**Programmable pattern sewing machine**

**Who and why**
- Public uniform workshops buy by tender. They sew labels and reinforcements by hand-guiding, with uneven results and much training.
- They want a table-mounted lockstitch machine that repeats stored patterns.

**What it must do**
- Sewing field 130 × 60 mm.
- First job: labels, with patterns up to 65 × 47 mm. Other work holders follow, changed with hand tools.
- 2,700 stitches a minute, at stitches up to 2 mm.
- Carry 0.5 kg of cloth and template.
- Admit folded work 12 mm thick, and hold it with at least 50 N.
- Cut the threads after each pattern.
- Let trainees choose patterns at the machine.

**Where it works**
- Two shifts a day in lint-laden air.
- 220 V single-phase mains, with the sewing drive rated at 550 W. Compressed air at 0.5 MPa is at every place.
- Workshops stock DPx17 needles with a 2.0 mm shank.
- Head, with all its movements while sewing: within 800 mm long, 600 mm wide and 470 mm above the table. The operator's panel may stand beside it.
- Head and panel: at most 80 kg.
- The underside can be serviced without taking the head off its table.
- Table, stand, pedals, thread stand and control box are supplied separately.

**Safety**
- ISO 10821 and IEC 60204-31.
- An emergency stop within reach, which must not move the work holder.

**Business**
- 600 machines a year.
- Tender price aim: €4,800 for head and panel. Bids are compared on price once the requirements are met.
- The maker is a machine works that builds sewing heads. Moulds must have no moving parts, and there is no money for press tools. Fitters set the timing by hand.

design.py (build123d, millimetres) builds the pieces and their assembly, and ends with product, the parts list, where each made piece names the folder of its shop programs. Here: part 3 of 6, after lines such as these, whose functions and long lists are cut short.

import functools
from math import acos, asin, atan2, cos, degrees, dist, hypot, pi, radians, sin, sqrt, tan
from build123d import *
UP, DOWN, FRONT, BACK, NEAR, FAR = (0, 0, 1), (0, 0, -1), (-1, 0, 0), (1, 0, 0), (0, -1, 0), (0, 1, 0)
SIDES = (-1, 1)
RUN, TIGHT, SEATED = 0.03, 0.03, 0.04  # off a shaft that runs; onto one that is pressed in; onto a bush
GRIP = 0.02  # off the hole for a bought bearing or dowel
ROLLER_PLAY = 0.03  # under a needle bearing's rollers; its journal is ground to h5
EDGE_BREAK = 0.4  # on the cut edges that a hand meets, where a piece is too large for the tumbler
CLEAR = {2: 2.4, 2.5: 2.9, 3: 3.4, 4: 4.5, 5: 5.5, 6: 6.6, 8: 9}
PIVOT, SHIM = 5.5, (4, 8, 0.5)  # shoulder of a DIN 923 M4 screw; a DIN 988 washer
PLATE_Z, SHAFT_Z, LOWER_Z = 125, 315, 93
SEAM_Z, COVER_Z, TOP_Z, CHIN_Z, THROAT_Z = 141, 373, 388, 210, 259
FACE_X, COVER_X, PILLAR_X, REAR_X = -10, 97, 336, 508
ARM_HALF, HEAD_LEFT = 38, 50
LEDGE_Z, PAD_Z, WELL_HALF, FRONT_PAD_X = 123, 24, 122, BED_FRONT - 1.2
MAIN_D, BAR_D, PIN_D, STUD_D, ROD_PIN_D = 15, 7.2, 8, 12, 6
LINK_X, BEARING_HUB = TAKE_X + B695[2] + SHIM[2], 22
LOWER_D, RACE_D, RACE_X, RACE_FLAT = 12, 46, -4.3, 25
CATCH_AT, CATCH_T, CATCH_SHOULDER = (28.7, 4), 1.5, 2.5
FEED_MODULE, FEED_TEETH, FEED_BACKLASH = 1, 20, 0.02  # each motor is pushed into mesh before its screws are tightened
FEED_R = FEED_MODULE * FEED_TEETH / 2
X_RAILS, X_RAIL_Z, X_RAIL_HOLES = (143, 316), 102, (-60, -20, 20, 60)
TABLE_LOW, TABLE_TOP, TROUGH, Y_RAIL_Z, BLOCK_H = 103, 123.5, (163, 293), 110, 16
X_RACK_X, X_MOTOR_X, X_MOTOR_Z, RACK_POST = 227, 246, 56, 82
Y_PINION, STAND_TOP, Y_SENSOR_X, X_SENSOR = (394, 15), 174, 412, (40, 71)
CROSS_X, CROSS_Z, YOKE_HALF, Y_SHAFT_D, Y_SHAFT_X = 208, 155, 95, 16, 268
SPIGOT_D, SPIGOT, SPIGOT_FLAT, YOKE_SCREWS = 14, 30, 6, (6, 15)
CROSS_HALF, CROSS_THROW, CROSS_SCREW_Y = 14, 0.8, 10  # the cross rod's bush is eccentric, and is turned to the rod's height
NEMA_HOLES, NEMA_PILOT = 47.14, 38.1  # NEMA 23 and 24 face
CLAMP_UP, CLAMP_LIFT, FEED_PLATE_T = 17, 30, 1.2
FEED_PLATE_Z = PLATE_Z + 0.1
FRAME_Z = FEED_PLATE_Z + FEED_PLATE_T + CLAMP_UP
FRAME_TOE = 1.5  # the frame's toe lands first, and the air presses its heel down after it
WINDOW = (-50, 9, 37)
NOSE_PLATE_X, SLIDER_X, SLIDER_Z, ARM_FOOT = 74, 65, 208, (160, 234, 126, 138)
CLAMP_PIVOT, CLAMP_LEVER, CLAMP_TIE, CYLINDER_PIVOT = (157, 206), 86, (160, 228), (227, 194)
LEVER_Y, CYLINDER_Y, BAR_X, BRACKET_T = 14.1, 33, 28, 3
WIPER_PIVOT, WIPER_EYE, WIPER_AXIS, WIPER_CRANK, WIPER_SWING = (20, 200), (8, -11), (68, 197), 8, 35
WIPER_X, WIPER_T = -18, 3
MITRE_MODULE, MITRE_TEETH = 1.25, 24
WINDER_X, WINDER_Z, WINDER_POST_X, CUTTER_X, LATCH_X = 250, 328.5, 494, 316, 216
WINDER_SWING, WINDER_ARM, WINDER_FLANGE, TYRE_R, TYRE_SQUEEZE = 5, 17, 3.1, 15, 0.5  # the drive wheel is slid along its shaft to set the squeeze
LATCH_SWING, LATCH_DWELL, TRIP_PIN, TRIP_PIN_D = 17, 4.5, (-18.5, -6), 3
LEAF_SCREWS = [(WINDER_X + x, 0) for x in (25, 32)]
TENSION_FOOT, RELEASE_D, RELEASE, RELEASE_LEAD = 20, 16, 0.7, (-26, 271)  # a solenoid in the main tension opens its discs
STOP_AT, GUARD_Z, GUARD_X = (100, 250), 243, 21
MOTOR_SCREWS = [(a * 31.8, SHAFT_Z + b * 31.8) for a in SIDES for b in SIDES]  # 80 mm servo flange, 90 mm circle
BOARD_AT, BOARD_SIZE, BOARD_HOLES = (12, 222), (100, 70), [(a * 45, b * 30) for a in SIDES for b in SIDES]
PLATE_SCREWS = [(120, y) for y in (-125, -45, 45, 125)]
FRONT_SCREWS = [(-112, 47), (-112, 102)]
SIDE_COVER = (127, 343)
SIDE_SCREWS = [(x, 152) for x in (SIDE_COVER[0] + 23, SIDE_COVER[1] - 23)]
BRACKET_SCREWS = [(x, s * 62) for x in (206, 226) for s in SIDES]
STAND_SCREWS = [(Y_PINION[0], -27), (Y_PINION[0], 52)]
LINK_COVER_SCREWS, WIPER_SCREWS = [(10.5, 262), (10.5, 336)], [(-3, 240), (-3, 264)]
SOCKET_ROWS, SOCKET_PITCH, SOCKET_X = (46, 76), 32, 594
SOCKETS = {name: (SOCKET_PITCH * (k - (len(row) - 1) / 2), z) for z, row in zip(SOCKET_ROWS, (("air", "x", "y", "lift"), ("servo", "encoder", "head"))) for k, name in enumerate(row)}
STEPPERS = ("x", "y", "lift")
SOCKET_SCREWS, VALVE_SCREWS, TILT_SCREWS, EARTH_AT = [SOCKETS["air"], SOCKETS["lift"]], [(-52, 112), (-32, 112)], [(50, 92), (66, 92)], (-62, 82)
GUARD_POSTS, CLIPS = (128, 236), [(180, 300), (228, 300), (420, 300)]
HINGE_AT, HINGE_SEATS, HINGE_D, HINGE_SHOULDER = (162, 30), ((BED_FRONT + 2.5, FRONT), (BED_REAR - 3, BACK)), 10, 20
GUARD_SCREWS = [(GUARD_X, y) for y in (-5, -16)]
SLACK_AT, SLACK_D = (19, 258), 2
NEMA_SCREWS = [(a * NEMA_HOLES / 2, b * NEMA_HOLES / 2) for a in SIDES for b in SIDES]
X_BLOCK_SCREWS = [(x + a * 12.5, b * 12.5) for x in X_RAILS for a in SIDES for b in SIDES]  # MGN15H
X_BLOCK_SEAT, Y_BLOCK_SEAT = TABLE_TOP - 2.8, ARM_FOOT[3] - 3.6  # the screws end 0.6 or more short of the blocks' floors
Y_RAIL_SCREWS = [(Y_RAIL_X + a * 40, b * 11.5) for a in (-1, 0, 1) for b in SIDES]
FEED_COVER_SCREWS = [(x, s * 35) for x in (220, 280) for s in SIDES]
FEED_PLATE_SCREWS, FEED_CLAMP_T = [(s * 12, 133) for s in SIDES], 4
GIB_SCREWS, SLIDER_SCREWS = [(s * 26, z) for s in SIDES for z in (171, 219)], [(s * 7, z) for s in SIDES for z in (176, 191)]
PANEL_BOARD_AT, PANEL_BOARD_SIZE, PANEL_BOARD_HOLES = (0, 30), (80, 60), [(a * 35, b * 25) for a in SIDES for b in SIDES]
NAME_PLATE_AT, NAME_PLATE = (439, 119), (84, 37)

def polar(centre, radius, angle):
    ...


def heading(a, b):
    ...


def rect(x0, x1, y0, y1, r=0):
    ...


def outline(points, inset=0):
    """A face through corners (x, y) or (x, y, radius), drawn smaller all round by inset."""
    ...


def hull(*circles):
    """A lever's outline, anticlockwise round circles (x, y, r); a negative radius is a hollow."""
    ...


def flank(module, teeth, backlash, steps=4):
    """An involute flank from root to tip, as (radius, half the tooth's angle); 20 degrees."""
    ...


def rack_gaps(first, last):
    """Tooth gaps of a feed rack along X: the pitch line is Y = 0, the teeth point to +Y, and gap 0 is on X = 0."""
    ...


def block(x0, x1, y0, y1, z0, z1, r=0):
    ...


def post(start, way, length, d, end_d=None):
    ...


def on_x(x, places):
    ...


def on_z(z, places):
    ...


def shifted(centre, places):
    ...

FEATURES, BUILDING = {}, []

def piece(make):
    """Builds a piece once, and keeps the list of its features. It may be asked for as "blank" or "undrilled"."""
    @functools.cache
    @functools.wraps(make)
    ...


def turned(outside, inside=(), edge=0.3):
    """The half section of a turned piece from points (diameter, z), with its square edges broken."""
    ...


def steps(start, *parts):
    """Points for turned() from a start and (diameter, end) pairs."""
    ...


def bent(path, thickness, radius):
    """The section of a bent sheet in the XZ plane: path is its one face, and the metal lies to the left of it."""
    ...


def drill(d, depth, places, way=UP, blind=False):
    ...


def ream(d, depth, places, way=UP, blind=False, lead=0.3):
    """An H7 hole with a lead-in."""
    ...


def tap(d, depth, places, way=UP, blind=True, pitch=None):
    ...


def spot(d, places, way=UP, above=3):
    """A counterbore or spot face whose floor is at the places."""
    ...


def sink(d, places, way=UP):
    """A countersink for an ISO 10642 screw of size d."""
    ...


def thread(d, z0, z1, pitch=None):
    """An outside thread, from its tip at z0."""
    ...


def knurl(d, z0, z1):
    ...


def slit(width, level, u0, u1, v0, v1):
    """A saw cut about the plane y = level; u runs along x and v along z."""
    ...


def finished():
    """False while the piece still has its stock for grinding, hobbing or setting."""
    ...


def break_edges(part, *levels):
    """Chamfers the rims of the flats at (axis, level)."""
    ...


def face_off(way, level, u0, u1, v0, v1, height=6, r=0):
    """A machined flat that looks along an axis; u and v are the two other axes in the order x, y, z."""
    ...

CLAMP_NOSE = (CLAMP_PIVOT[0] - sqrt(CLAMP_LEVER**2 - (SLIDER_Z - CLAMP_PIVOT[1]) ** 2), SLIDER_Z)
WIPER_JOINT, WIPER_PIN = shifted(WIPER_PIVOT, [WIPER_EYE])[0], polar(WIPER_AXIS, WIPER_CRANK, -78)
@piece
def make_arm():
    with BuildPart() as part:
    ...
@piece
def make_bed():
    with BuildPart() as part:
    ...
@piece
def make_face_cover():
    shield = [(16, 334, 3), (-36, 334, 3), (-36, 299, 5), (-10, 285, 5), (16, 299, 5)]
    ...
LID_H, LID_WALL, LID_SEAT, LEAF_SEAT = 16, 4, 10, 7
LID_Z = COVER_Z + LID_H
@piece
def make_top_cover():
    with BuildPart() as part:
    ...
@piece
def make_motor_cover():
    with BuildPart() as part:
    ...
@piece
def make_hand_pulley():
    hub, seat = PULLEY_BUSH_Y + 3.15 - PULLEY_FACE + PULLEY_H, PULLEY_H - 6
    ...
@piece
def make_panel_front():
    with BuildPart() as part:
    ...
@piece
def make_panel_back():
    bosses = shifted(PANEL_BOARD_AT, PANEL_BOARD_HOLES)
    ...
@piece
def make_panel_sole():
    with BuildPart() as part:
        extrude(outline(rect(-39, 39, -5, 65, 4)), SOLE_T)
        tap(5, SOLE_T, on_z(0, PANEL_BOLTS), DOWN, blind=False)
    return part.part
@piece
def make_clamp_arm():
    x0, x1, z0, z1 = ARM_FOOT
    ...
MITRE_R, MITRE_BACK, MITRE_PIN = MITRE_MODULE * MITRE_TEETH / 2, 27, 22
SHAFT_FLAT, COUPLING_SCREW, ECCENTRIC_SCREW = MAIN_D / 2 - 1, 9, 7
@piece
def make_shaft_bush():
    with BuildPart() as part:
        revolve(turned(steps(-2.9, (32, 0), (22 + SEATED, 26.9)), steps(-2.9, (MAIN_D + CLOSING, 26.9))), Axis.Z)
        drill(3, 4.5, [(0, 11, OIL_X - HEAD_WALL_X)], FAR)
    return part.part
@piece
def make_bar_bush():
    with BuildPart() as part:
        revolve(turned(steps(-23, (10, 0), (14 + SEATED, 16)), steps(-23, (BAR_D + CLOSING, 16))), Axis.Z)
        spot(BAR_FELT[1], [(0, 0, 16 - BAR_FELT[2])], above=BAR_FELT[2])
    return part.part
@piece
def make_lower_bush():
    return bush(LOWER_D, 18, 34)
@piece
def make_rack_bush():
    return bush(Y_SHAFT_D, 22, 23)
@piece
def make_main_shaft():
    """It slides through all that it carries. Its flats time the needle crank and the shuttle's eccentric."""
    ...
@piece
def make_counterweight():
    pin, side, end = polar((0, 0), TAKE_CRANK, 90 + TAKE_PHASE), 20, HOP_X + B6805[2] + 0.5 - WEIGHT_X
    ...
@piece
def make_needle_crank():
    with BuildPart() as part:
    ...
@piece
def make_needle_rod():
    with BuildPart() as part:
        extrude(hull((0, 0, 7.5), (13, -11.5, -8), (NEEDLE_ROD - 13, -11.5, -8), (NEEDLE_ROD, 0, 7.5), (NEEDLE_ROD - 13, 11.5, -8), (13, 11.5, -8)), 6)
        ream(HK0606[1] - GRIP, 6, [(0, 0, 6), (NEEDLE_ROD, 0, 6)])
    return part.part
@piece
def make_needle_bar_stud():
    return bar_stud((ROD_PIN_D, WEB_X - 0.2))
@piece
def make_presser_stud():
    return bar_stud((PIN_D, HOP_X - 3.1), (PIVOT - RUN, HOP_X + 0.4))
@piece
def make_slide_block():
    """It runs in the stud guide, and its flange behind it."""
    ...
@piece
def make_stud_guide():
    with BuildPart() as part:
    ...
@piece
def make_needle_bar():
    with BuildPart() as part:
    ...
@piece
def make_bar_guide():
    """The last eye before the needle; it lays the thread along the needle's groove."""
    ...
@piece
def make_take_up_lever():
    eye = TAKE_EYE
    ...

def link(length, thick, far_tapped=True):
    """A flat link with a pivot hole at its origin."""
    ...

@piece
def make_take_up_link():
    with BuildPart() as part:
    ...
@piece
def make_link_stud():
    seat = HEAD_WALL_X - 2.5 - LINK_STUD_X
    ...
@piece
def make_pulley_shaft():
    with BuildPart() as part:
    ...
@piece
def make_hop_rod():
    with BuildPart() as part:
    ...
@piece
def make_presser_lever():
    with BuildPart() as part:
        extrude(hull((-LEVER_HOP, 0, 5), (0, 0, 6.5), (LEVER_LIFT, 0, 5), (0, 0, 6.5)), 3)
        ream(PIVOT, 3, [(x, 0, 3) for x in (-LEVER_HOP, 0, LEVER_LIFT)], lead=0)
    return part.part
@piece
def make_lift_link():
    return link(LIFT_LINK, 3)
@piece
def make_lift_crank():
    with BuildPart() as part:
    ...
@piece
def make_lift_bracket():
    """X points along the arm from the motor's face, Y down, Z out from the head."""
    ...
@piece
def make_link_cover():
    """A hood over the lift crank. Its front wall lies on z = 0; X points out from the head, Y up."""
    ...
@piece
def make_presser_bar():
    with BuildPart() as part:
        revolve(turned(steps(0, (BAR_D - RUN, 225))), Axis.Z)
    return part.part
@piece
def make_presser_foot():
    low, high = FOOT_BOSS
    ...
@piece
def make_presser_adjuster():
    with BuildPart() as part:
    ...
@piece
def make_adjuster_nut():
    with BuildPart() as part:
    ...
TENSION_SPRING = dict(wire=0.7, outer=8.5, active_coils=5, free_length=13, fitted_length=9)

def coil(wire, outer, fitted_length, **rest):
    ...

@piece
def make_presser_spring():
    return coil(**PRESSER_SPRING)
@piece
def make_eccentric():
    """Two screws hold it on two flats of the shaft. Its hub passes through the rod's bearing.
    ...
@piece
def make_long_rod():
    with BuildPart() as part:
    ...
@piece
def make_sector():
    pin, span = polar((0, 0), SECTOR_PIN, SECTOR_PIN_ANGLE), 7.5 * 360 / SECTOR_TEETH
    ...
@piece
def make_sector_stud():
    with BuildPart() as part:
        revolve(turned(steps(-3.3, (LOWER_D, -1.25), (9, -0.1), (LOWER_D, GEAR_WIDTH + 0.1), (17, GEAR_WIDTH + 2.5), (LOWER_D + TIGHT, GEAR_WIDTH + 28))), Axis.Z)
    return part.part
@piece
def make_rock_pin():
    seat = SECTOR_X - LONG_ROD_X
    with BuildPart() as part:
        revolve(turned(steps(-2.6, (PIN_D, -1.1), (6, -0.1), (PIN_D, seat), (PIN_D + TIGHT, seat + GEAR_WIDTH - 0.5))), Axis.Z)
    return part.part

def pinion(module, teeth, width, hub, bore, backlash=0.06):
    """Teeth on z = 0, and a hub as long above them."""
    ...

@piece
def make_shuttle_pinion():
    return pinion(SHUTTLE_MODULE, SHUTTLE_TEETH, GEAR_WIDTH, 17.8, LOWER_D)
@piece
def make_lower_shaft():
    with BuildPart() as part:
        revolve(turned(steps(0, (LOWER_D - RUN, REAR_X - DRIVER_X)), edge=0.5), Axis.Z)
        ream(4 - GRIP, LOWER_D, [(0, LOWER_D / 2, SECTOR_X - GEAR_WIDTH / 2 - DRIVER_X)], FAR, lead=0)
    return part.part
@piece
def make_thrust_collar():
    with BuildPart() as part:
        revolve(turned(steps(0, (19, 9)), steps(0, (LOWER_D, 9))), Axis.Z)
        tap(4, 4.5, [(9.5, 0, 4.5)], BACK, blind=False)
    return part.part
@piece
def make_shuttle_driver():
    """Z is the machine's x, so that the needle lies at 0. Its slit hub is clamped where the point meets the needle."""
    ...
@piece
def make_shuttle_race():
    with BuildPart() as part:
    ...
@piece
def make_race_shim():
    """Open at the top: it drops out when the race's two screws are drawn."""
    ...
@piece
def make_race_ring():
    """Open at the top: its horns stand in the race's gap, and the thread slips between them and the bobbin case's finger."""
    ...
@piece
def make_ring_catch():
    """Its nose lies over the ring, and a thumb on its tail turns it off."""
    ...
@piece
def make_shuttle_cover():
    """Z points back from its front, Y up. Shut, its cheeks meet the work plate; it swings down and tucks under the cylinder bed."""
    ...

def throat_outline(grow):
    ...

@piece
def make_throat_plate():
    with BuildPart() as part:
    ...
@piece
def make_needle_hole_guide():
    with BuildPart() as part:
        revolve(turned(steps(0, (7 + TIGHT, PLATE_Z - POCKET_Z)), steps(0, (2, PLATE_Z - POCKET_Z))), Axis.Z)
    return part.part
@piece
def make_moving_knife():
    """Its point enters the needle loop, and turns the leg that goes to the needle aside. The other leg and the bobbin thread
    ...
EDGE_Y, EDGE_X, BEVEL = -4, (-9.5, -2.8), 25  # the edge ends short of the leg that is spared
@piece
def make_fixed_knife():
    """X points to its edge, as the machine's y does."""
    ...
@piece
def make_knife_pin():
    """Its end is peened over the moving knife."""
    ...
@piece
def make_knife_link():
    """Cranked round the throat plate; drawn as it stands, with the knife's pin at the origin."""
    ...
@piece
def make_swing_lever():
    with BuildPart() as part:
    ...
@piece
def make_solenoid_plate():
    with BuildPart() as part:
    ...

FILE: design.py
# ---------------------------------------------------------------- wiper

@piece
def make_wiper_base():
    """X is the machine's x, Y points down and Z to the left from the head's side."""
    def spot_of(y, z):
        return -z, y - HEAD_LEFT

    front = WIPER_X + WIPER_T
    with BuildPart() as part:
        extrude(bent([(WIPER_X, 40), (WIPER_X, 0), (3.5, 0)], WIPER_T, WIPER_T).moved(Pos(0, -232, 0)), 40, dir=NEAR)
        shape = [(56, 272), (114, 272, 6), (114, 234, 6), (66, 226, 4), (66, 212, 3), (82, 210, 8), (82, 183, 8), (40, 188, 20), (13, 193, 4), (13, 207, 3), (57, 207, 3), (57, 232), (56, 232)]
        with BuildSketch(Plane.YZ.offset(WIPER_X)):
            add(outline([(*spot_of(y, z), *r) for y, z, *r in shape]))
        extrude(amount=WIPER_T)
        with BuildSketch(Plane.YZ.offset(WIPER_X)):
            with Locations(spot_of(*STOP_AT)):
                Circle(8.15)
            with Locations(spot_of(*WIPER_AXIS)):
                Circle(3.5)
            with Locations([spot_of(WIPER_AXIS[0] + s * 9, WIPER_AXIS[1]) for s in SIDES]):
                Circle(CLEAR[3] / 2)
        extrude(amount=WIPER_T, mode=Mode.SUBTRACT)
        tap(4, WIPER_T, [(front, *spot_of(*WIPER_PIVOT))], BACK, blind=False)
        drill(CLEAR[4], WIPER_T, [(x, -z, WIPER_T) for x, z in WIPER_SCREWS])
    return part.part


WIRE_AT, WIRE_D = (-3, -17), 1.5


@piece
def make_wiper_lever():
    with BuildPart() as part:
        extrude(outline([(-6.5, 5.5, 5), (-6.5, WIRE_AT[1], 1), (13, WIRE_AT[1], 4), (13, -6, 4), (5, 5.5, 5)]), 5)
        ream(PIVOT, 5, [(0, 0, 0)], DOWN, lead=0)
        tap(4, 5, [(*WIPER_EYE, 0)], DOWN, blind=False)
        drill(WIRE_D + 0.1, 9, [(*WIRE_AT, 2.5)], NEAR, blind=True)
        tap(3, 3, [(-6.5, WIRE_AT[1] + 4.5, 2.5)], FRONT)
    return part.part


@piece
def make_wiper_crank():
    with BuildPart() as part:
        extrude(hull((0, 0, 5.5), (WIPER_CRANK, 0, 4.5)), 5)
        ream(4, 5, [(0, 0, 5)])
        tap(4, 5, [(WIPER_CRANK, 0, 5)], blind=False)
        tap(3, 4, [(-5.5, 0, 2.5)], FRONT, blind=False)
    return part.part


@piece
def make_wiper_link():
    return link(dist(WIPER_JOINT, WIPER_PIN), 3, far_tapped=False)


def wire(points, radius, section):
    """Stock bent through points; section lies across its first leg."""
    with BuildPart() as part:
        with BuildLine() as path:
            FilletPolyline(*points, radius=radius)
        sweep(section, path.wire(), is_frenet=False)
    BUILDING[-1]["wire"] = (points, radius)
    return part.part


@piece
def make_wiper_wire():
    return wire([(0, 0, 8), (0, 0, -4), (13, -10, -41), (23, -10, -41)], 3.5, Plane.XY.offset(8) * Face(Wire.make_circle(WIRE_D / 2)))


# ---------------------------------------------------------------- feed

@piece
def make_feed_pinion():
    return pinion(FEED_MODULE, FEED_TEETH, 10, 17, PIN_D, FEED_BACKLASH)


X_RACK_GAPS, X_RACK_LOW, RACK_STEP, FEED_PITCH = 23, X_MOTOR_Z + FEED_R - FEED_MODULE, 5, pi * FEED_MODULE


@piece
def make_x_rack():
    """The pitch line is the X axis, and the teeth point to +Y."""
    with BuildPart() as part:
        add(block(-RACK_POST - 6, RACK_POST + 6, FEED_MODULE - 12, FEED_MODULE, -5, 5))
        if finished():
            for gap in rack_gaps(-X_RACK_GAPS, X_RACK_GAPS):
                extrude(gap, 6, both=True, mode=Mode.SUBTRACT, clean=False)
        for s in SIDES:  # seats for the screws
            face_off(FAR, FEED_MODULE - RACK_STEP, *sorted((s * (X_RACK_GAPS + 0.5) * FEED_PITCH, s * (RACK_POST + 8))), -7, 7)
        drill(CLEAR[5], 12 - RACK_STEP, [(s * RACK_POST, FEED_MODULE - RACK_STEP, 0) for s in SIDES], FAR)
    return part.part


@piece
def make_rack_post():
    length = TABLE_LOW - X_RACK_LOW - 12
    with BuildPart() as part:
        revolve(turned(steps(0, (12, length)), steps(0, (CLEAR[5], length))), Axis.Z)
    return part.part


@piece
def make_x_motor_bracket():
    """The origin is on the bed's pads, under the motor's face."""
    height = X_MOTOR_Z - PAD_Z
    with BuildPart() as part:
        extrude(bent([(-50, -4), (0, -4), (0, height + 29)], 4, 4), 52, both=True)
        extrude(Plane.XY.offset(-4) * outline(rect(-50, -11, -70, 70, 3)), 4)
        with BuildSketch():
            with Locations([(x - X_MOTOR_X, y) for x, y in BRACKET_SCREWS]):
                SlotCenterToCenter(1, CLEAR[6], 90)
        extrude(amount=-4, mode=Mode.SUBTRACT)
        with BuildSketch(Plane.YZ), Locations((0, height)):
            Circle(NEMA_PILOT / 2 + 0.5)  # room to set the pinion's backlash
        extrude(amount=-4, mode=Mode.SUBTRACT)
        tap(4, 4, on_x(0, shifted((0, height), NEMA_SCREWS)), BACK, blind=False)
        tap(8, 4, [(0, X_SENSOR[0], X_SENSOR[1] - PAD_Z)], BACK, blind=False, pitch=1)
    return part.part


@piece
def make_x_table():
    flange = X_RAIL_Z + BLOCK_H
    with BuildPart() as part:
        add(block(X_RAILS[0] - 16, X_RAILS[1] + 16, -39, 39, flange, TABLE_TOP, 4))
        add(block(TROUGH[0] - 3.5, TROUGH[1] + 3.5, -39, 39, TABLE_LOW, flange))
        extrude(Plane.XY.offset(TABLE_LOW) * outline([(X_RACK_X + a * x, b * y, r) for a, b, way in ((1, -1, -1), (1, 1, 1), (-1, 1, -1), (-1, -1, 1)) for x, y, r in ((30, 38, 0), (30, 39, 0), (9, 45, 9), (9, RACK_POST + 7, 5))[::way]]), Y_RAIL_Z - TABLE_LOW)
        add(block(*TROUGH, -31, 31, Y_RAIL_Z, 130, 4.5), mode=Mode.SUBTRACT)
        spot(6.2, on_z(X_BLOCK_SEAT, X_BLOCK_SCREWS), above=TABLE_TOP - X_BLOCK_SEAT)
        drill(CLEAR[3], X_BLOCK_SEAT - flange, on_z(X_BLOCK_SEAT, X_BLOCK_SCREWS))
        tap(4, Y_RAIL_Z - TABLE_LOW, on_z(Y_RAIL_Z, Y_RAIL_SCREWS), blind=False)
        tap(3, 7, on_z(TABLE_TOP, FEED_COVER_SCREWS))
        tap(5, Y_RAIL_Z - TABLE_LOW, [(X_RACK_X, s * RACK_POST, TABLE_LOW) for s in SIDES], DOWN, blind=False)
    return part.part


BELLOWS_END, BELLOWS_HALF, BELLOWS_TOP, FEED_COVER_T = 330, 56, 139, 1.5


@piece
def make_feed_cover():
    with BuildPart() as part:
        extrude(Plane.XY.offset(TABLE_TOP) * outline(rect(126, 333, -203, 203, 4)), FEED_COVER_T)
        break_edges(part, (Axis.Z, TABLE_TOP + FEED_COVER_T))
        extrude(Plane.XY.offset(TABLE_TOP) * outline(rect(BELLOWS_END - 3.5, 340, -BELLOWS_HALF, BELLOWS_HALF)), FEED_COVER_T, mode=Mode.SUBTRACT)
        extrude(bent([(140, TABLE_TOP), (BELLOWS_END + FEED_COVER_T, TABLE_TOP), (BELLOWS_END + FEED_COVER_T, BELLOWS_TOP - 1)], FEED_COVER_T, FEED_COVER_T), BELLOWS_HALF - 2, both=True)
        with BuildSketch(Plane.XY.offset(TABLE_TOP)):
            add(outline(rect(*TROUGH, -31, 31, 4.5)))
            with Locations(FEED_COVER_SCREWS):
                Circle(CLEAR[3] / 2)
        extrude(amount=FEED_COVER_T, mode=Mode.SUBTRACT)
    return part.part


@piece
def make_side_cover():
    with BuildPart() as part:
        with BuildSketch():
            add(outline(rect(*SIDE_COVER, 142, 241, 2)))
            with Locations(SIDE_SCREWS):
                Circle(CLEAR[4] / 2, mode=Mode.SUBTRACT)
        extrude(amount=1.5)
    return part.part


@piece
def make_motor_stand():
    """The origin is on the bed, under the Y pinion."""
    top, shaft = STAND_TOP - SEAM_Z, -Y_PINION[1]
    with BuildPart() as part:
        add(block(-30, 30, -35, 30, 0, top, 4))
        half = [(10, -49, 4), (10, -35, 4.2), (20, -35, 0), (20, 30, 0), (10, 30, 4.2), (10, 44, 4)]
        extrude(outline(half + [(-x, y, r) for x, y, r in half[::-1]]), 8)  # lugs
        add(block(-40, 40, shaft - 10, shaft + 10, -1, CROSS_Z - SEAM_Z + 10), mode=Mode.SUBTRACT)
        ream(NEMA_PILOT + 0.9, top, [(0, 0, top)], lead=0)  # room to set the pinion's backlash
        tap(4, 9, on_z(top, [p for p in NEMA_SCREWS if p[1] < 0]), blind=False)
        tap(4, 9, on_z(top, [p for p in NEMA_SCREWS if p[1] > 0]))
        drill(CLEAR[5], 8, [(0, y - Y_PINION[1], 0) for _, y in STAND_SCREWS], DOWN)
        tap(8, 10, [(Y_SENSOR_X - Y_PINION[0], -35, CROSS_Z - SEAM_Z)], NEAR, blind=False, pitch=1)
    return part.part


Y_RACK_GAPS, Y_SHAFT_END, Y_SHAFT_RUN = (-18, 6), 520, 0.04
Y_SENSOR_STEP = (-38, -2)  # it lies before the origin sensor from the middle of the field to the rear stop


@piece
def make_y_rack_shaft():
    """The origin is beside the pinion, and the teeth look to +X."""
    front, pitch_line = Y_SHAFT_X - Y_PINION[0], Y_PINION[1] - FEED_R
    with BuildPart() as part:
        revolve(turned(steps(front - SPIGOT, (SPIGOT_D - 0.01, front), (Y_SHAFT_D - Y_SHAFT_RUN, Y_SHAFT_END - Y_PINION[0])), edge=0.5), Axis.Z)
        first, last = ((k + s / 2) * FEED_PITCH for k, s in zip(Y_RACK_GAPS, SIDES))
        face_off(BACK, pitch_line + FEED_MODULE, -9, 9, first - 11, last + 11, 3)
        for z in (first - 11, last):  # room for the hob to run out
            face_off(BACK, pitch_line - 1.5 * FEED_MODULE, -9, 9, z, z + 11, 2.5)
        face_off(FRONT, -6, -9, 9, *Y_SENSOR_STEP, 3)  # step for the origin sensor
        face_off(FRONT, -SPIGOT_FLAT, -9, 9, front - YOKE_SCREWS[1] - 4, front - YOKE_SCREWS[0] + 4, 3)
        if finished():
            for gap in rack_gaps(*Y_RACK_GAPS):
                extrude(Plane((pitch_line, 0, 0), UP, FAR) * gap, 9, both=True, mode=Mode.SUBTRACT, clean=False)
    return part.part


@piece
def make_yoke():
    """The origin is in the middle of the cross rod."""
    back, inner = Y_SHAFT_X - CROSS_X, YOKE_HALF - 9
    half = [(back, 16, 2), (38, 16, 6), (26, YOKE_HALF, 2), (-11, YOKE_HALF), (-11, inner), (15, inner, 3.5)]
    with BuildPart() as part:
        extrude(outline(half + [(x, -y, *r) for x, y, *r in half[::-1]]), 11, both=True)
        extrude(Plane.XZ * outline([(-11, -11, 10), (back, -11), (back, 11), (-11, 11, 10)]), 100, both=True, mode=Mode.INTERSECT)
        for s in SIDES:
            ream(LOWER_D, 9, [(0, s * YOKE_HALF, 0)], (0, s, 0))
        ream(SPIGOT_D, back - half[-1][0], [(back, 0, 0)], BACK)
        tap(4, 6, [(0, s * (YOKE_HALF - 4.5), 11) for s in SIDES], blind=False)
        tap(6, 10.5, [(back - x, -16, 0) for x in YOKE_SCREWS], NEAR, blind=False)
    return part.part


@piece
def make_cross_rod():
    with BuildPart() as part:
        revolve(turned(steps(-YOKE_HALF - 1, (LOWER_D - RUN, YOKE_HALF + 1)), edge=0.8), Axis.Z)
    return part.part


@piece
def make_cross_bush():
    """A pin in its collar turns it until the cross rod slides freely, and two set screws hold it there."""
    with BuildPart() as part:
        revolve(turned(steps(-4, (24, 0), (18 - GRIP, 2 * CROSS_HALF))), Axis.Z)
        ream(LOWER_D, 2 * CROSS_HALF + 4, [(CROSS_THROW, 0, -4)], DOWN)
        drill(2, 3.5, [(-12, 0, -2)], FRONT, blind=True)
    return part.part


@piece
def make_work_plate():
    with BuildPart() as part:
        with BuildSketch():
            add(outline([(-100, -155, 10), (125.5, -155, 2), (125.5, 155, 2), (-100, 155, 10)]))
            add(offset(throat_outline(0), 0.2, mode=Mode.PRIVATE), mode=Mode.SUBTRACT)
        extrude(amount=PLATE_Z - LEDGE_Z)
        break_edges(part, (Axis.Z, 0), (Axis.Z, PLATE_Z - LEDGE_Z))
        drill(CLEAR[3], 2, on_z(2, PLATE_SCREWS))
        sink(3, on_z(2, PLATE_SCREWS))
    return part.part


FEED_TAB_X, FEED_TAB_HALF = 100, 24


@piece
def make_feed_plate():
    back, (x0, x1, half) = ARM_FOOT[0], WINDOW
    with BuildPart() as part:
        with BuildSketch():
            add(outline([(-66, -45, 10), (back - 5, -45, 3), (back - 5, 45, 3), (-66, 45, 10)]))
            add(outline(rect(x0, x1, -half, half, 2)), mode=Mode.SUBTRACT)
        extrude(amount=FEED_PLATE_T)
        if finished():
            chamfer(part.edges().group_by(Axis.Z)[-1], EDGE_BREAK)
        extrude(bent([(FEED_TAB_X, 0), (back, 0), (back, 13)], FEED_PLATE_T, FEED_PLATE_T), FEED_TAB_HALF, both=True)
        with BuildSketch(), Locations((60, 0)):  # reference hole
            Circle(1)
        extrude(amount=FEED_PLATE_T, mode=Mode.SUBTRACT)
        drill(CLEAR[4], FEED_PLATE_T, [(back - FEED_PLATE_T, y, z - FEED_PLATE_Z) for y, z in FEED_PLATE_SCREWS], FRONT)
    return part.part


@piece
def make_feed_plate_clamp():
    with BuildPart() as part:
        with BuildSketch():
            add(outline(rect(-20, 20, 128, 139, 2)))
            with Locations(FEED_PLATE_SCREWS):
                Circle(CLEAR[4] / 2, mode=Mode.SUBTRACT)
        extrude(amount=FEED_CLAMP_T)
    return part.part


# ---------------------------------------------------------------- clamp

@piece
def make_clamp_lever():
    """Drawn as it stands, with the pivot at the origin."""
    nose, tie = ((x - CLAMP_PIVOT[0], z - CLAMP_PIVOT[1]) for x, z in (CLAMP_NOSE, CLAMP_TIE))
    with BuildPart() as part:
        extrude(hull((0, 0, 10), (*tie, 8), (-22, 24, -15), (nose[0] + 11, nose[1] + 11.5, -8), (*nose, 5), (nose[0] + 11, nose[1] - 11.7, -8)), 5)
        ream(PIN_D + RUN, 5, [(0, 0, 5)])
        ream(PIN_D, 5, [(*tie, 5)])
    return part.part


@piece
def make_lever_tie():
    half = CYLINDER_Y - 2.55
    with BuildPart() as part:
        revolve(turned(steps(-half, (PIN_D + TIGHT, -LEVER_Y), (10 + TIGHT, LEVER_Y), (PIN_D + TIGHT, half))), Axis.Z)
        tap(4, 8, [(0, 0, half)])
        tap(4, 8, [(0, 0, -half)], DOWN)
    return part.part


@piece
def make_clamp_slider():
    """Z points back from its front face, X to the left."""
    thick = NOSE_PLATE_X - SLIDER_X - 0.03
    with BuildPart() as part:
        with BuildSketch():
            add(outline(rect(-22, 22, 167, 222, 1)))
            for s in SIDES:  # notches for the levers' noses
                add(outline(rect(*sorted((s * 11.5, s * 30)), SLIDER_Z - 5.1, SLIDER_Z + 5.1, 2.1)), mode=Mode.SUBTRACT)
        extrude(amount=thick)
        tap(4, thick, on_z(0, SLIDER_SCREWS), DOWN, blind=False)
    return part.part


GIB_ROOM = NOSE_PLATE_X - SLIDER_X + 0.09


@piece
def make_gib():
    """Z points forward from the nose plate, X away from the slider's middle."""
    with BuildPart() as part:
        add(block(13, 30, -32, 32, 0, 14, 2))
        add(block(10, 22.04, -40, 40, 0, GIB_ROOM), mode=Mode.SUBTRACT)
        add(block(17, 21, -40, 40, 12.5, 15), mode=Mode.SUBTRACT)
        drill(CLEAR[3], 14, [(26, s * 24, 14) for s in SIDES])
    return part.part


FRAME_FRONT, FRAME_BACK, FRAME_SCREW_Y = WINDOW[0] - 12, BAR_X + 7, 41
FRAME_TILT = degrees(atan2(FRAME_TOE, FRAME_BACK - FRAME_FRONT))
FRAME_PLACE = Pos(FRAME_FRONT, 0, FRAME_Z) * Rot(0, -FRAME_TILT, 0) * Pos(-FRAME_FRONT, 0, 0)
BAR_TOP_Z, FRAME_BAR_SCREWS = 9, [(BAR_X - 1, s * 8) for s in SIDES]  # over the frame's sole

@piece
def make_frame_bracket():
    toe, heel = ((FRAME_PLACE * Pos(BAR_X + s * 7, 0, BAR_TOP_Z)).position for s in SIDES)
    knee = FRAME_Z + BAR_TOP_Z + 9
    with BuildPart() as part:
        extrude(bent([(toe.X, toe.Z), (heel.X, heel.Z), (BAR_X + 20, knee), (SLIDER_X, knee), (SLIDER_X, 199)], BRACKET_T, BRACKET_T), 22, both=True)
        add([block(SLIDER_X - 8, 70, *sorted((s * 12.5, s * 30)), 150, 200) for s in SIDES], mode=Mode.SUBTRACT)
        with BuildSketch(Plane.YZ.offset(SLIDER_X)):
            add(outline(rect(-1.5, 1.5, 170, 205, 1.4)))
            with Locations([(y, (z0 + z1) / 2) for (y, z0), (_, z1) in zip(SLIDER_SCREWS[::2], SLIDER_SCREWS[1::2])]):
                SlotCenterToCenter(18, CLEAR[4], 90)
        extrude(amount=-BRACKET_T, mode=Mode.SUBTRACT)
        drill(CLEAR[4], BRACKET_T, [(FRAME_PLACE * Pos(*p, BAR_TOP_Z + BRACKET_T)).position for p in FRAME_BAR_SCREWS], Plane(FRAME_PLACE).z_dir)
    return part.part


@piece
def make_frame_bar():
    with BuildPart() as part:
        extrude(outline(rect(-7, 7, -53, 53, 2)), 6)
        tap(4, 6, [(x, s * y, 6) for x, y in ((-1, 8), (0, FRAME_SCREW_Y)) for s in SIDES], blind=False)
    return part.part


@piece
def make_clamp_frame():
    x0, x1, half = WINDOW
    with BuildPart() as part:
        with BuildSketch():
            add(outline([(FRAME_FRONT, -48, 6), (FRAME_BACK, -48, 2), (FRAME_BACK, 48, 2), (FRAME_FRONT, 48, 6)]))
            add(outline(rect(x0, x1, -half, half, 2)), mode=Mode.SUBTRACT)
        extrude(amount=3)
        screws = [(BAR_X, s * FRAME_SCREW_Y, 0) for s in SIDES]  # from below
        drill(CLEAR[4], 3, screws, DOWN)
        sink(4, screws, DOWN)
    return part.part


@piece
def make_guard_plate():
    with BuildPart() as part:
        with BuildSketch():
            add(outline([(95, -104, 16), (266, -104, 3), (266, 104, 3), (95, 104, 16)]))
            with Locations([(x, 0) for x in GUARD_POSTS]):
                Circle(CLEAR[5] / 2, mode=Mode.SUBTRACT)
        extrude(amount=3)
    return part.part


@piece
def make_guard_post():
    length = THROAT_Z + 1 - GUARD_Z - 3
    with BuildPart() as part:
        revolve(turned(steps(0, (12, length)), steps(0, (CLEAR[5], length))), Axis.Z)
    return part.part


# ---------------------------------------------------------------- thread path and winder

STEM_D, DISC_T, SLEEVE, DRAG_Z = 6, 1.2, 6, 4
SEAT_MAIN, SEAT_PRE, SEAT_WINDER = 10, 14, 8
STACK = 2 * DISC_T + TENSION_SPRING["fitted_length"]
BARREL, NECK_D, RELEASE_SEAT, RELEASE_T, RELEASE_PIN, STEM_SLIT = 6, 12, 3.5, 1, 2, 1.5
CHECK_REST, CHECK_R, CHECK_TAIL = 240, 11, 100  # angles round the barrel, from below
CHECK_STOP = polar((0, 0), CHECK_R, CHECK_REST - degrees(asin(1.25 / CHECK_R)))


def tension_post(seat, *body):
    """An M6 foot, a body up to the seat of the discs, and an M6 stem."""
    with BuildPart() as part:
        revolve(turned([*steps(-7, (6, -1.8), (4.6, 0)), *body, *steps(seat, (STEM_D, seat + STACK + 8))], edge=0.5), Axis.Z)
        thread(6, -7, -1.8)
        thread(STEM_D, seat + STACK + 8, seat + 6)
    return part.part


@piece
def make_tension_post():
    """Its foot holds the release solenoid, whose pin reaches up the hollow stem to the washer's bar in the slit."""
    tip = SEAT_MAIN + RELEASE_T + STACK + 8
    with BuildPart() as part:
        revolve(turned(steps(-6.5, (TENSION_FOOT, -1.8), (TENSION_FOOT - 1.4, 0), (27, BARREL), (NECK_D, SEAT_MAIN), (STEM_D, tip)), edge=0.5), Axis.Z)
        thread(TENSION_FOOT, -6.5, -1.8, 1)
        thread(STEM_D, tip, SEAT_MAIN + 7)
        spot(RELEASE_D, [(0, 0, RELEASE_SEAT)], DOWN, RELEASE_SEAT + 6.5)
        drill(RELEASE_PIN + 0.2, SEAT_MAIN + 4 - RELEASE_SEAT, [(0, 0, RELEASE_SEAT)], DOWN, blind=True)
        ream(2 - GRIP, 3, [(*CHECK_STOP, BARREL)], blind=True, lead=0)
        drill(1, 3, [(*polar((0, 0), CHECK_R, CHECK_TAIL), BARREL)], blind=True)
        slit(STEM_SLIT, 0, -STEM_D, STEM_D, SEAT_MAIN + 1.5, tip + 1)
    return part.part


@piece
def make_release_washer():
    with BuildPart() as part:
        with BuildSketch():
            Circle(6)
            Circle(STEM_D / 2 + 0.2, mode=Mode.SUBTRACT)
            Rectangle(STEM_D + 1, STEM_SLIT - 0.4)
        extrude(amount=RELEASE_T)
    return part.part


@piece
def make_pre_tension_post():
    return tension_post(SEAT_PRE, (25, 0), (25, 6), (19, SEAT_PRE))


@piece
def make_winder_post():
    return tension_post(SEAT_WINDER, *steps(0, (9, 5), (13, SEAT_WINDER)))


@piece
def make_tension_spring():
    return coil(**TENSION_SPRING)


def thumb_nut(d, length):
    """Its sleeve covers the spring, which bears on z = 0."""
    with BuildPart() as part:
        revolve(turned(steps(-SLEEVE, (d, length)), edge=0.8), Axis.Z)
        knurl(d, 0, length)
        spot(9.5, [(0, 0, 0)], DOWN, SLEEVE)
        tap(STEM_D, length, [(0, 0, 0)], DOWN, blind=False)
        tap(3, d / 2 - 2, [(d / 2, 0, DRAG_Z)], BACK, blind=False)  # a nylon screw drags on the stem and keeps the setting
    return part.part


@piece
def make_tension_knob():
    return thumb_nut(24, 10)


@piece
def make_tension_nut():
    return thumb_nut(13, 8)


@piece
def make_thread_post():
    with BuildPart() as part:
        revolve(turned(steps(-7, (5, -1.5), (3.8, 0), (10, 13)), edge=0.5), Axis.Z)
        thread(5, -7, -1.5)
        drill(2.5, 10, [(5, 0, 9)], BACK)
    return part.part


def thread_guide(length):
    """A foot for one screw, and an arm that stands off, with an eye."""
    with BuildPart() as part:
        extrude(bent([(-4, 0), (7, 0), (12, 4), (length, 4)], 1, 1), 4, both=True)
        with BuildSketch():
            Circle(CLEAR[3] / 2)
            with Locations((length - 4, 0)):
                Circle(1.5)
        extrude(amount=6, mode=Mode.SUBTRACT)
    return part.part


@piece
def make_thread_guide():
    return thread_guide(23)


@piece
def make_face_guide():
    return thread_guide(36)


@piece
def make_chin_guide():
    """Its two eyes lead the thread under the head to the needle bar."""
    with BuildPart() as part:
        extrude(bent([(-16, 10), (-16, 0), (21, 0), (21, 10)], 1, 1), 3.5, both=True)
        with BuildSketch():
            Circle(CLEAR[3] / 2)
        extrude(amount=1, mode=Mode.SUBTRACT)
        with BuildSketch(Plane.YZ), Locations((0, 6.5)):
            Circle(1.5)
        extrude(amount=22, both=True, mode=Mode.SUBTRACT)
    return part.part


@piece
def make_slack_guide():
    """A nut locks it at the angle that is set."""
    thread(SLACK_D, -5, 2.5)
    return wire([(0, 0, -5), (0, 0, 7), (0, -19, 7)], 3.5, Plane.XY.offset(-5) * Face(Wire.make_circle(SLACK_D / 2)))


TAKE_GUARD = [(0, TOP_Z + 1), (-28, TOP_Z + 1), (-30, 402), (-52, 402), (-63, 372), (-63, 312), (-53, 292), (-42.4, 292)]  # a knock sets its toe on the arm


@piece
def make_take_up_guard():
    with BuildPart() as part:
        add(wire([(0, y, z) for y, z in TAKE_GUARD], 6, Plane.XZ.offset(-TAKE_GUARD[0][0]) * outline(rect(-6, 6, TOP_Z, TOP_Z + 2))))
        drill(CLEAR[4], 2, [(0, y, TOP_Z + 2) for _, y in GUARD_SCREWS])
    return part.part


WINDER_HUB = 51


@piece
def make_winder_base():
    """It swings about its far screw: the latch presses its tyre on the wheel, and a leaf spring throws it off."""
    swing = 2 * WINDER_ARM * sin(radians(WINDER_SWING))
    with BuildPart() as part:
        revolve(turned(steps(-WINDER_HUB, (14, 0), (44, WINDER_FLANGE))), Axis.Z)
        face_off(UP, -0.3, -PIVOT / 2 - 0.5, swing + PIVOT / 2 + 0.5, -WINDER_ARM - 2.85, 2.95 - WINDER_ARM, WINDER_FLANGE + 0.3, 2.2)
        ream(6, WINDER_HUB + WINDER_FLANGE, [(0, 0, -WINDER_HUB)], DOWN)
        ream(PIVOT, WINDER_FLANGE, [(0, WINDER_ARM, WINDER_FLANGE)], lead=0)
        ream(TRIP_PIN_D - GRIP, WINDER_FLANGE, [(*TRIP_PIN, WINDER_FLANGE)], lead=0)
    return part.part


BOBBIN_RING_Z = 15  # an O-ring in this groove grips the bobbin


@piece
def make_winder_spindle():
    with BuildPart() as part:
        revolve(turned(steps(WINDER_Z - 2 - LID_Z, (6 - RUN, WINDER_FLANGE + 0.1), (17, 10), (6 - RUN, BOBBIN_RING_Z - 0.7), (4.5, BOBBIN_RING_Z + 0.7), (6 - RUN, 22))), Axis.Z)
    return part.part


@piece
def make_winder_wheel():
    with BuildPart() as part:
        revolve(turned(steps(-2.7, (27, -1.6), (24, 1.6), (27, 3), (14, LID_Z - WINDER_HUB - 0.1 - WINDER_Z)), steps(-2.7, (6, LID_Z - WINDER_HUB - 0.1 - WINDER_Z))), Axis.Z)
        tap(3, 5, [(7, 0, 6.3)], BACK, blind=False)
    return part.part


@piece
def make_winder_drive_wheel():
    with BuildPart() as part:
        revolve(turned(steps(0, (32, 4), (25, 13)), steps(0, (MAIN_D, 13))), Axis.Z)
        tap(5, 6, [(12.5, 0, 8.5)], BACK, blind=False)
    return part.part


def trip_pin(latch, swing):
    """Where the latch sees the base's pin, when the two have swung out by so many degrees."""
    hinge, pin = (WINDER_X - LATCH_X, WINDER_ARM), (WINDER_X - LATCH_X + TRIP_PIN[0], TRIP_PIN[1])
    pin = polar(hinge, dist(hinge, pin), heading(hinge, pin) - swing)
    return polar((0, 0), hypot(*pin), heading((0, 0), pin) + latch)


LATCH_LEVELS = (WINDER_FLANGE + 0.35, 12, 17)  # underside of the cam, underside and top of the finger


@piece
def make_winder_latch():
    """Pushed in, its cam holds the base's pin just past a crest. The filling bobbin lifts its finger until the pin
    passes the crest; the spring then drives the pin down the ramp, and throws finger and tyre clear."""
    cam, finger, top = LATCH_LEVELS
    seat, crest, out = trip_pin(0, 0), trip_pin(LATCH_DWELL, -0.25), trip_pin(LATCH_SWING, WINDER_SWING)
    reach = WINDER_X - LATCH_X
    with BuildPart() as part:
        add(post((0, 0, 0), UP, top, 13))
        extrude(Plane.XY.offset(cam) * outline([(0, -6.5), (13, -11, 2), (17.5, -9, 0.5), (17, 3, 1), (0, 6.5)]), top - cam)
        extrude(Plane.XY.offset(finger) * outline([(6, -8), (22, -17, 10), (reach + 3, -14, 2), (reach + 3, -9.2, 1.5), (reach - 5, -9.2, 3), (22, -11.5, 3), (15, -8)]), top - finger)
        with BuildSketch(Plane.XY.offset(cam)):  # the pin's bay
            for a, b in ((seat, crest), (crest, out), (seat, polar(seat, 5, -10)), (out, polar(out, 6, -10)), (crest, polar(crest, 5, -10)), (out, polar(crest, 3, -10))):
                add(hull((*a, TRIP_PIN_D / 2), (*b, TRIP_PIN_D / 2)))
        extrude(amount=5, mode=Mode.SUBTRACT)
        spot(9, [(0, 0, 5.2)], above=top - 5.2)
        ream(PIVOT, 5.2, [(0, 0, 0)], DOWN, lead=0)
    return part.part


LEAF_TIP, LEAF_END, LEAF_T = (7, LEAF_SEAT - LID_H - 4), LEAF_SCREWS[1][0] - WINDER_X + 4, 0.5


@piece
def make_winder_spring():
    """A hairpin under the top cover; the origin is the winder base's."""
    seat = LEAF_SEAT - LID_H
    with BuildPart() as part:
        extrude(bent([LEAF_TIP, (11, seat - 25), (19, seat - 25), (19, seat - LEAF_T), (LEAF_END, seat - LEAF_T)], LEAF_T, 2), 5, both=True)
        with BuildSketch(Plane.XY.offset(seat)), Locations(shifted((-WINDER_X, 0), LEAF_SCREWS)):
            Circle(CLEAR[3] / 2)
        extrude(amount=-1, mode=Mode.SUBTRACT)
    return part.part


CUTTER_EDGE = (14, 2.5)


@piece
def make_thread_cutter():
    x, z = CUTTER_EDGE
    with BuildPart() as part:
        extrude(bent([(-5, 0), (5, 0), (9, z), (x, z)], 1, 1.5), 5, both=True)
        with BuildSketch():
            Circle(CLEAR[3] / 2)
        extrude(amount=1, mode=Mode.SUBTRACT)
        if finished():  # the bevel
            extrude(Plane.XZ * outline([(x, z), (x, z + 1.5), (x - 1.5 / tan(radians(BEVEL)), z + 1.5)]), 6, both=True, mode=Mode.SUBTRACT)
    return part.part


# ---------------------------------------------------------------- small covers and electrics

@piece
def make_front_cover():
    with BuildPart() as part:
        with BuildSketch():
            add(outline(rect(-125, -51, 41, 109, 2)))
            with Locations(FRONT_SCREWS):
                Circle(CLEAR[4] / 2, mode=Mode.SUBTRACT)
        extrude(amount=2)
    return part.part


@piece
def make_rating_plate():
    with BuildPart() as part:
        with BuildSketch():
            RectangleRounded(58, 13, 2)
            with Locations([(s * 24, 0) for s in SIDES]):
                Circle(CLEAR[2] / 2, mode=Mode.SUBTRACT)
        extrude(amount=0.5)
    return part.part


@piece
def make_name_plate():
    with BuildPart() as part:
        with BuildSketch():
            RectangleRounded(*NAME_PLATE, 3)
        extrude(amount=0.8)
    return part.part


@piece
def make_table_hinge():
    """It is screwed to the table. X points away from the bed, along the hinge pin."""
    with BuildPart() as part:
        extrude(bent([(9, HINGE_AT[1] + 17), (9, 0), (42, 0)], 4, 4), 22, both=True)
        with BuildSketch(), Locations([(31, s * 13) for s in SIDES]):
            Circle(CLEAR[6] / 2)
        extrude(amount=4, mode=Mode.SUBTRACT)
        with BuildSketch(Plane.YZ.offset(9)), Locations((0, HINGE_AT[1])):
            Circle(10)
        extrude(amount=4, mode=Mode.SUBTRACT)
    return part.part


@piece
def make_connector_plate():
    with BuildPart() as part:
        extrude(bent([(REAR_X, SOCKET_ROWS[0] + 9), (REAR_X, 26), (SOCKET_X, 26), (SOCKET_X, SOCKET_ROWS[1] + 16)], 2, 2), 66, both=True)
        with BuildSketch(Plane.YZ.offset(SOCKET_X)):
            for name, place in SOCKETS.items():
                with Locations(place):
                    Circle(8.15 if name in STEPPERS else 6.15)
        extrude(amount=-2, mode=Mode.SUBTRACT)
        with BuildSketch(Plane.YZ.offset(REAR_X)), Locations(SOCKET_SCREWS):
            Circle(CLEAR[4] / 2)
        extrude(amount=2, mode=Mode.SUBTRACT)
    return part.part


def bare_board(size, holes):
    with BuildPart() as part:
        with BuildSketch():
            Rectangle(*size)
            with Locations(holes):
                Circle(1.6, mode=Mode.SUBTRACT)
        extrude(amount=1.6)
    return part.part


@piece
def make_head_board():
    return bare_board(BOARD_SIZE, BOARD_HOLES)


@piece
def make_panel_board():
    return bare_board(PANEL_BOARD_SIZE, PANEL_BOARD_HOLES)


# ---------------------------------------------------------------- standard and bought parts

HEADS = {"ISO4762": {3: (5.5, 3), 4: (7, 4), 5: (8.5, 5), 6: (10, 6), 8: (13, 8)}, "ISO7380": {3: (5.7, 1.65), 4: (7.6, 2.2), 5: (9.5, 2.75), 8: (14, 4.4)},
         "ISO7045": {2: (4, 1.6)}, "TAPPING": {2.2: (4.2, 1.8), 2.9: (5.5, 2.4)}}
RINGS = {"ISO7089 M2": (2.2, 5, 0.3), "ISO7089 M8": (8.4, 16, 1.6), "DIN6799 9": (9, 18.5, 1.1), "DIN6799 6": (6, 12, 0.7)}


def spun(outside, inside=(), edge=0):
    with BuildPart() as part:
        revolve(turned(outside, inside, edge), Axis.Z)
    return part.part


@functools.cache
def standard(name):
    """A screw, pin, washer or clip of the catalogue."""
    if name in RINGS:
        return ring(*RINGS[name])
    kind, size = name.split()
    d, length = (float(v) for v in size.lstrip("M").split("x"))
    if kind == "ISO2338":
        return spun(steps(0, (d, length)), edge=d / 10)
    if kind in HEADS:
        wide, high = HEADS[kind][d]
        head = [(wide, 0), (wide, 0.9 * high), (0.9 * wide, high)] if kind == "ISO4762" else [(wide, 0), (wide, 0.15 * high), (0.88 * wide, 0.45 * high), (0.45 * wide, high)]
    else:
        high, head = 0, [(2.24 * d, 0)] if kind == "ISO10642" else []
    with BuildPart() as part:
        revolve(turned([(0.77 * d, -length), (d, 0.12 * d - length), (d, -0.62 * d * (kind == "ISO10642")), *head], edge=0), Axis.Z)
        with BuildSketch(Plane.XY.offset(high)):
            RegularPolygon(d * (0.42 if kind == "ISO4762" else 0.27), 6)
        extrude(amount=-0.4 * d, mode=Mode.SUBTRACT)
    return part.part


@piece
def shoulder_screw_short():
    return shoulder_screw(3.2)


@piece
def shoulder_screw_long():
    return shoulder_screw(5.3)


def shoulder_screw(shoulder, d=4, length=5, pivot=PIVOT, head=(8.5, 2.4)):
    """DIN 923; the shoulder stands on z = 0."""
    with BuildPart() as part:
        revolve(turned(steps(-length, (d, 0), (pivot - RUN, shoulder), (head[0], shoulder + head[1])), edge=0.2), Axis.Z)
        add(block(-0.5, 0.5, -5, 5, shoulder + head[1] / 2, 10), mode=Mode.SUBTRACT)
        thread(d, -length, 0)
    return part.part


@piece
def knife_screw():
    return shoulder_screw(1.54, 3, 2.2, 4, (7, 1.2))


@piece
def link_screw():
    return shoulder_screw(1.4, 3, 4, 4, (7, 1.2))


@piece
def catch_screw():
    return shoulder_screw(CATCH_SHOULDER, 3, 4.5, 4, (7, 1.8))


@piece
def hinge_pin():
    """ISO 7379."""
    with BuildPart() as part:
        revolve(turned(steps(-13, (8, 0), (HINGE_D, HINGE_SHOULDER), (16, HINGE_SHOULDER + 7)), edge=0.5), Axis.Z)
        add(hexagon(5, HINGE_SHOULDER + 3, HINGE_SHOULDER + 8), mode=Mode.SUBTRACT)
        thread(8, -13, 0)
    return part.part


@piece
def drag_screw():
    thread(3, -4, 0)
    return standard("ISO4026 M3x4")


def bearing_rings(bore, outside, width):
    middle, rim = bore + 0.32 * (outside - bore), outside - 0.22 * (outside - bore)
    return (spun(steps(0, (middle, width)), steps(0, (bore, width))),
            spun(steps(0, (outside, width)), steps(0, (rim, 0.3), (middle + 0.1, width - 0.3), (rim, width))))


BEARING_SCREWS = [((0, 11.5, 4), FAR), ((-11.5, 0, 4), FRONT)]


@piece
def bearing_hub():
    """The rear bearing's long inner ring, with its two set screws."""
    with BuildPart() as part:
        revolve(turned(steps(0, (23, BEARING_HUB)), steps(0, (MAIN_D, BEARING_HUB))), Axis.Z)
        for place, way in BEARING_SCREWS:
            tap(5, 5, [place], way, blind=False)
    return part.part


def rollers(bore, outside, width):
    return ring(bore + ROLLER_PLAY, outside, width)


def mitre_gear():
    """The pitch cones meet at the origin."""
    def on_cone(along, out):
        return (along + out) / sqrt(2), (along - out) / sqrt(2)

    cone, toe = MITRE_R * sqrt(2), 0.76
    heel_low = on_cone(cone, -2.4 * MITRE_MODULE)
    section = [(MAIN_D / 2, 12.9), (9, 12.9), on_cone(cone * toe, MITRE_MODULE * toe), on_cone(cone, MITRE_MODULE), heel_low, (11, heel_low[1]), (11, MITRE_BACK), (MAIN_D / 2, MITRE_BACK)]
    side = flank(MITRE_MODULE, MITRE_TEETH * sqrt(2), 0.12, 3)
    side.append((side[-1][0] + 0.3, side[-1][1] * 0.75))
    gap = [(r / (2 * cone - r), s * (180 / MITRE_TEETH - a * sqrt(2)) + 180 / MITRE_TEETH) for s in SIDES for r, a in side[::s]]
    with BuildPart() as part:
        revolve(Plane.XZ * outline(section), Axis.Z)
        cut = Solid.make_loft([Wire.make_polygon([(*polar((0, 0), slope * z, a), z) for slope, a in gap]) for z in (9, 18)], ruled=True)
        add([Rot(0, 0, 360 * k / MITRE_TEETH) * cut for k in range(MITRE_TEETH)], mode=Mode.SUBTRACT)
        add(post((-12, 0, MITRE_PIN), BACK, 24, 4), mode=Mode.SUBTRACT)
    return part.part


def ring(bore, outside, width):
    return spun(steps(0, (outside, width)), steps(0, (bore, width)))


def stepper(size, length):
    """The face is on z = 0, and the shaft points to +z."""
    with BuildPart() as part:
        add(block(-size / 2, size / 2, -size / 2, size / 2, -length, 0, 3))
        add([block(*sorted((a * 18.5, a * 35)), *sorted((b * 18.5, b * 35)), -length - 1, -8, 4) for a in SIDES for b in SIDES], mode=Mode.SUBTRACT)
        add(post((0, 0, 0), UP, 1.6, NEMA_PILOT))
        add([post((0, 0, -12), UP, 14, PIN_D + 0.06), *(post((*p, -9), UP, 10, 5.3) for p in NEMA_SCREWS)], mode=Mode.SUBTRACT)
    return part.part


def motor_shaft(d, length, flat=0.5, inside=11.9):
    with BuildPart() as part:
        revolve(turned(steps(-inside, (d - 0.01, length))), Axis.Z)
        add(block(d / 2 - flat, d, -d, d, 2.5, length + 1), mode=Mode.SUBTRACT)
    return part.part


SERVO_LENGTH, X_MOTOR_LENGTH, FEED_MOTOR_LENGTH = 95, 130, 110


@piece
def coupling():
    with BuildPart() as part:
        revolve(turned(steps(-18, (34, 18)), steps(-18, (MAIN_D, 18)), 0.5), Axis.Z)
        tap(6, 11, [(0, 17, s * COUPLING_SCREW) for s in SIDES], FAR, blind=False)
    return part.part


def servo():
    with BuildPart() as part:
        add(block(-40, 40, -40, 40, -SERVO_LENGTH + 22, 0, 5))
        add([block(*sorted((a * 26.5, a * 45)), *sorted((b * 26.5, b * 45)), -SERVO_LENGTH, -8, 4) for a in SIDES for b in SIDES], mode=Mode.SUBTRACT)
        add([post((0, 0, 0), UP, 3, 69.97), post((0, 0, -SERVO_LENGTH), UP, 22, 68)])
        add([post((0, 0, -12), UP, 16, MAIN_D + 0.06), *(post((y, z - SHAFT_Z, -9), UP, 10, CLEAR[5]) for y, z in MOTOR_SCREWS)], mode=Mode.SUBTRACT)
    return part.part


def rotary_solenoid(d, length, shaft, screw, spread):
    with BuildPart() as part:
        revolve(turned(steps(-length, (d, 0)), edge=1), Axis.Z)
        drill(shaft + 0.06, 12, [(0, 0, 0)])
        tap(screw, 1.6 * screw, [(s * spread, 0, 0) for s in SIDES])
    return part.part


@piece
def trim_solenoid():
    return rotary_solenoid(50, 28, 6, 4, 17)


@piece
def wiper_solenoid():
    return rotary_solenoid(26, 17, 4, 3, 9)


RELEASE_CORE = (-8, -2)


def release_solenoid():
    with BuildPart() as part:
        add(post((0, 0, RELEASE_SEAT), DOWN, 15, RELEASE_D - 0.05))
        add([post((0, 0, RELEASE_CORE[0]), UP, RELEASE_CORE[1] - RELEASE_CORE[0] + RELEASE, 8.1), post((0, 0, RELEASE_CORE[0]), UP, 15, RELEASE_PIN + 0.06)], mode=Mode.SUBTRACT)
    return part.part


def release_plunger():
    return spun(steps(RELEASE_CORE[0], (8, RELEASE_CORE[1]), (RELEASE_PIN, SEAT_MAIN + 2 * DISC_T)))


def rail(width, height, length, holes, screw):
    """A miniature ball rail along X, with a groove in each side."""
    with BuildPart() as part:
        add(block(-length / 2, length / 2, -width / 2, width / 2, 0, height))
        add([block(-length, length, *sorted((s * (width / 2 - 1), s * width)), height - 4, height - 2) for s in SIDES], mode=Mode.SUBTRACT)
        spot(2 * screw, on_z(height - 4.5, holes), above=5)
        drill(screw + 0.5, height, on_z(height, holes))
    return part.part
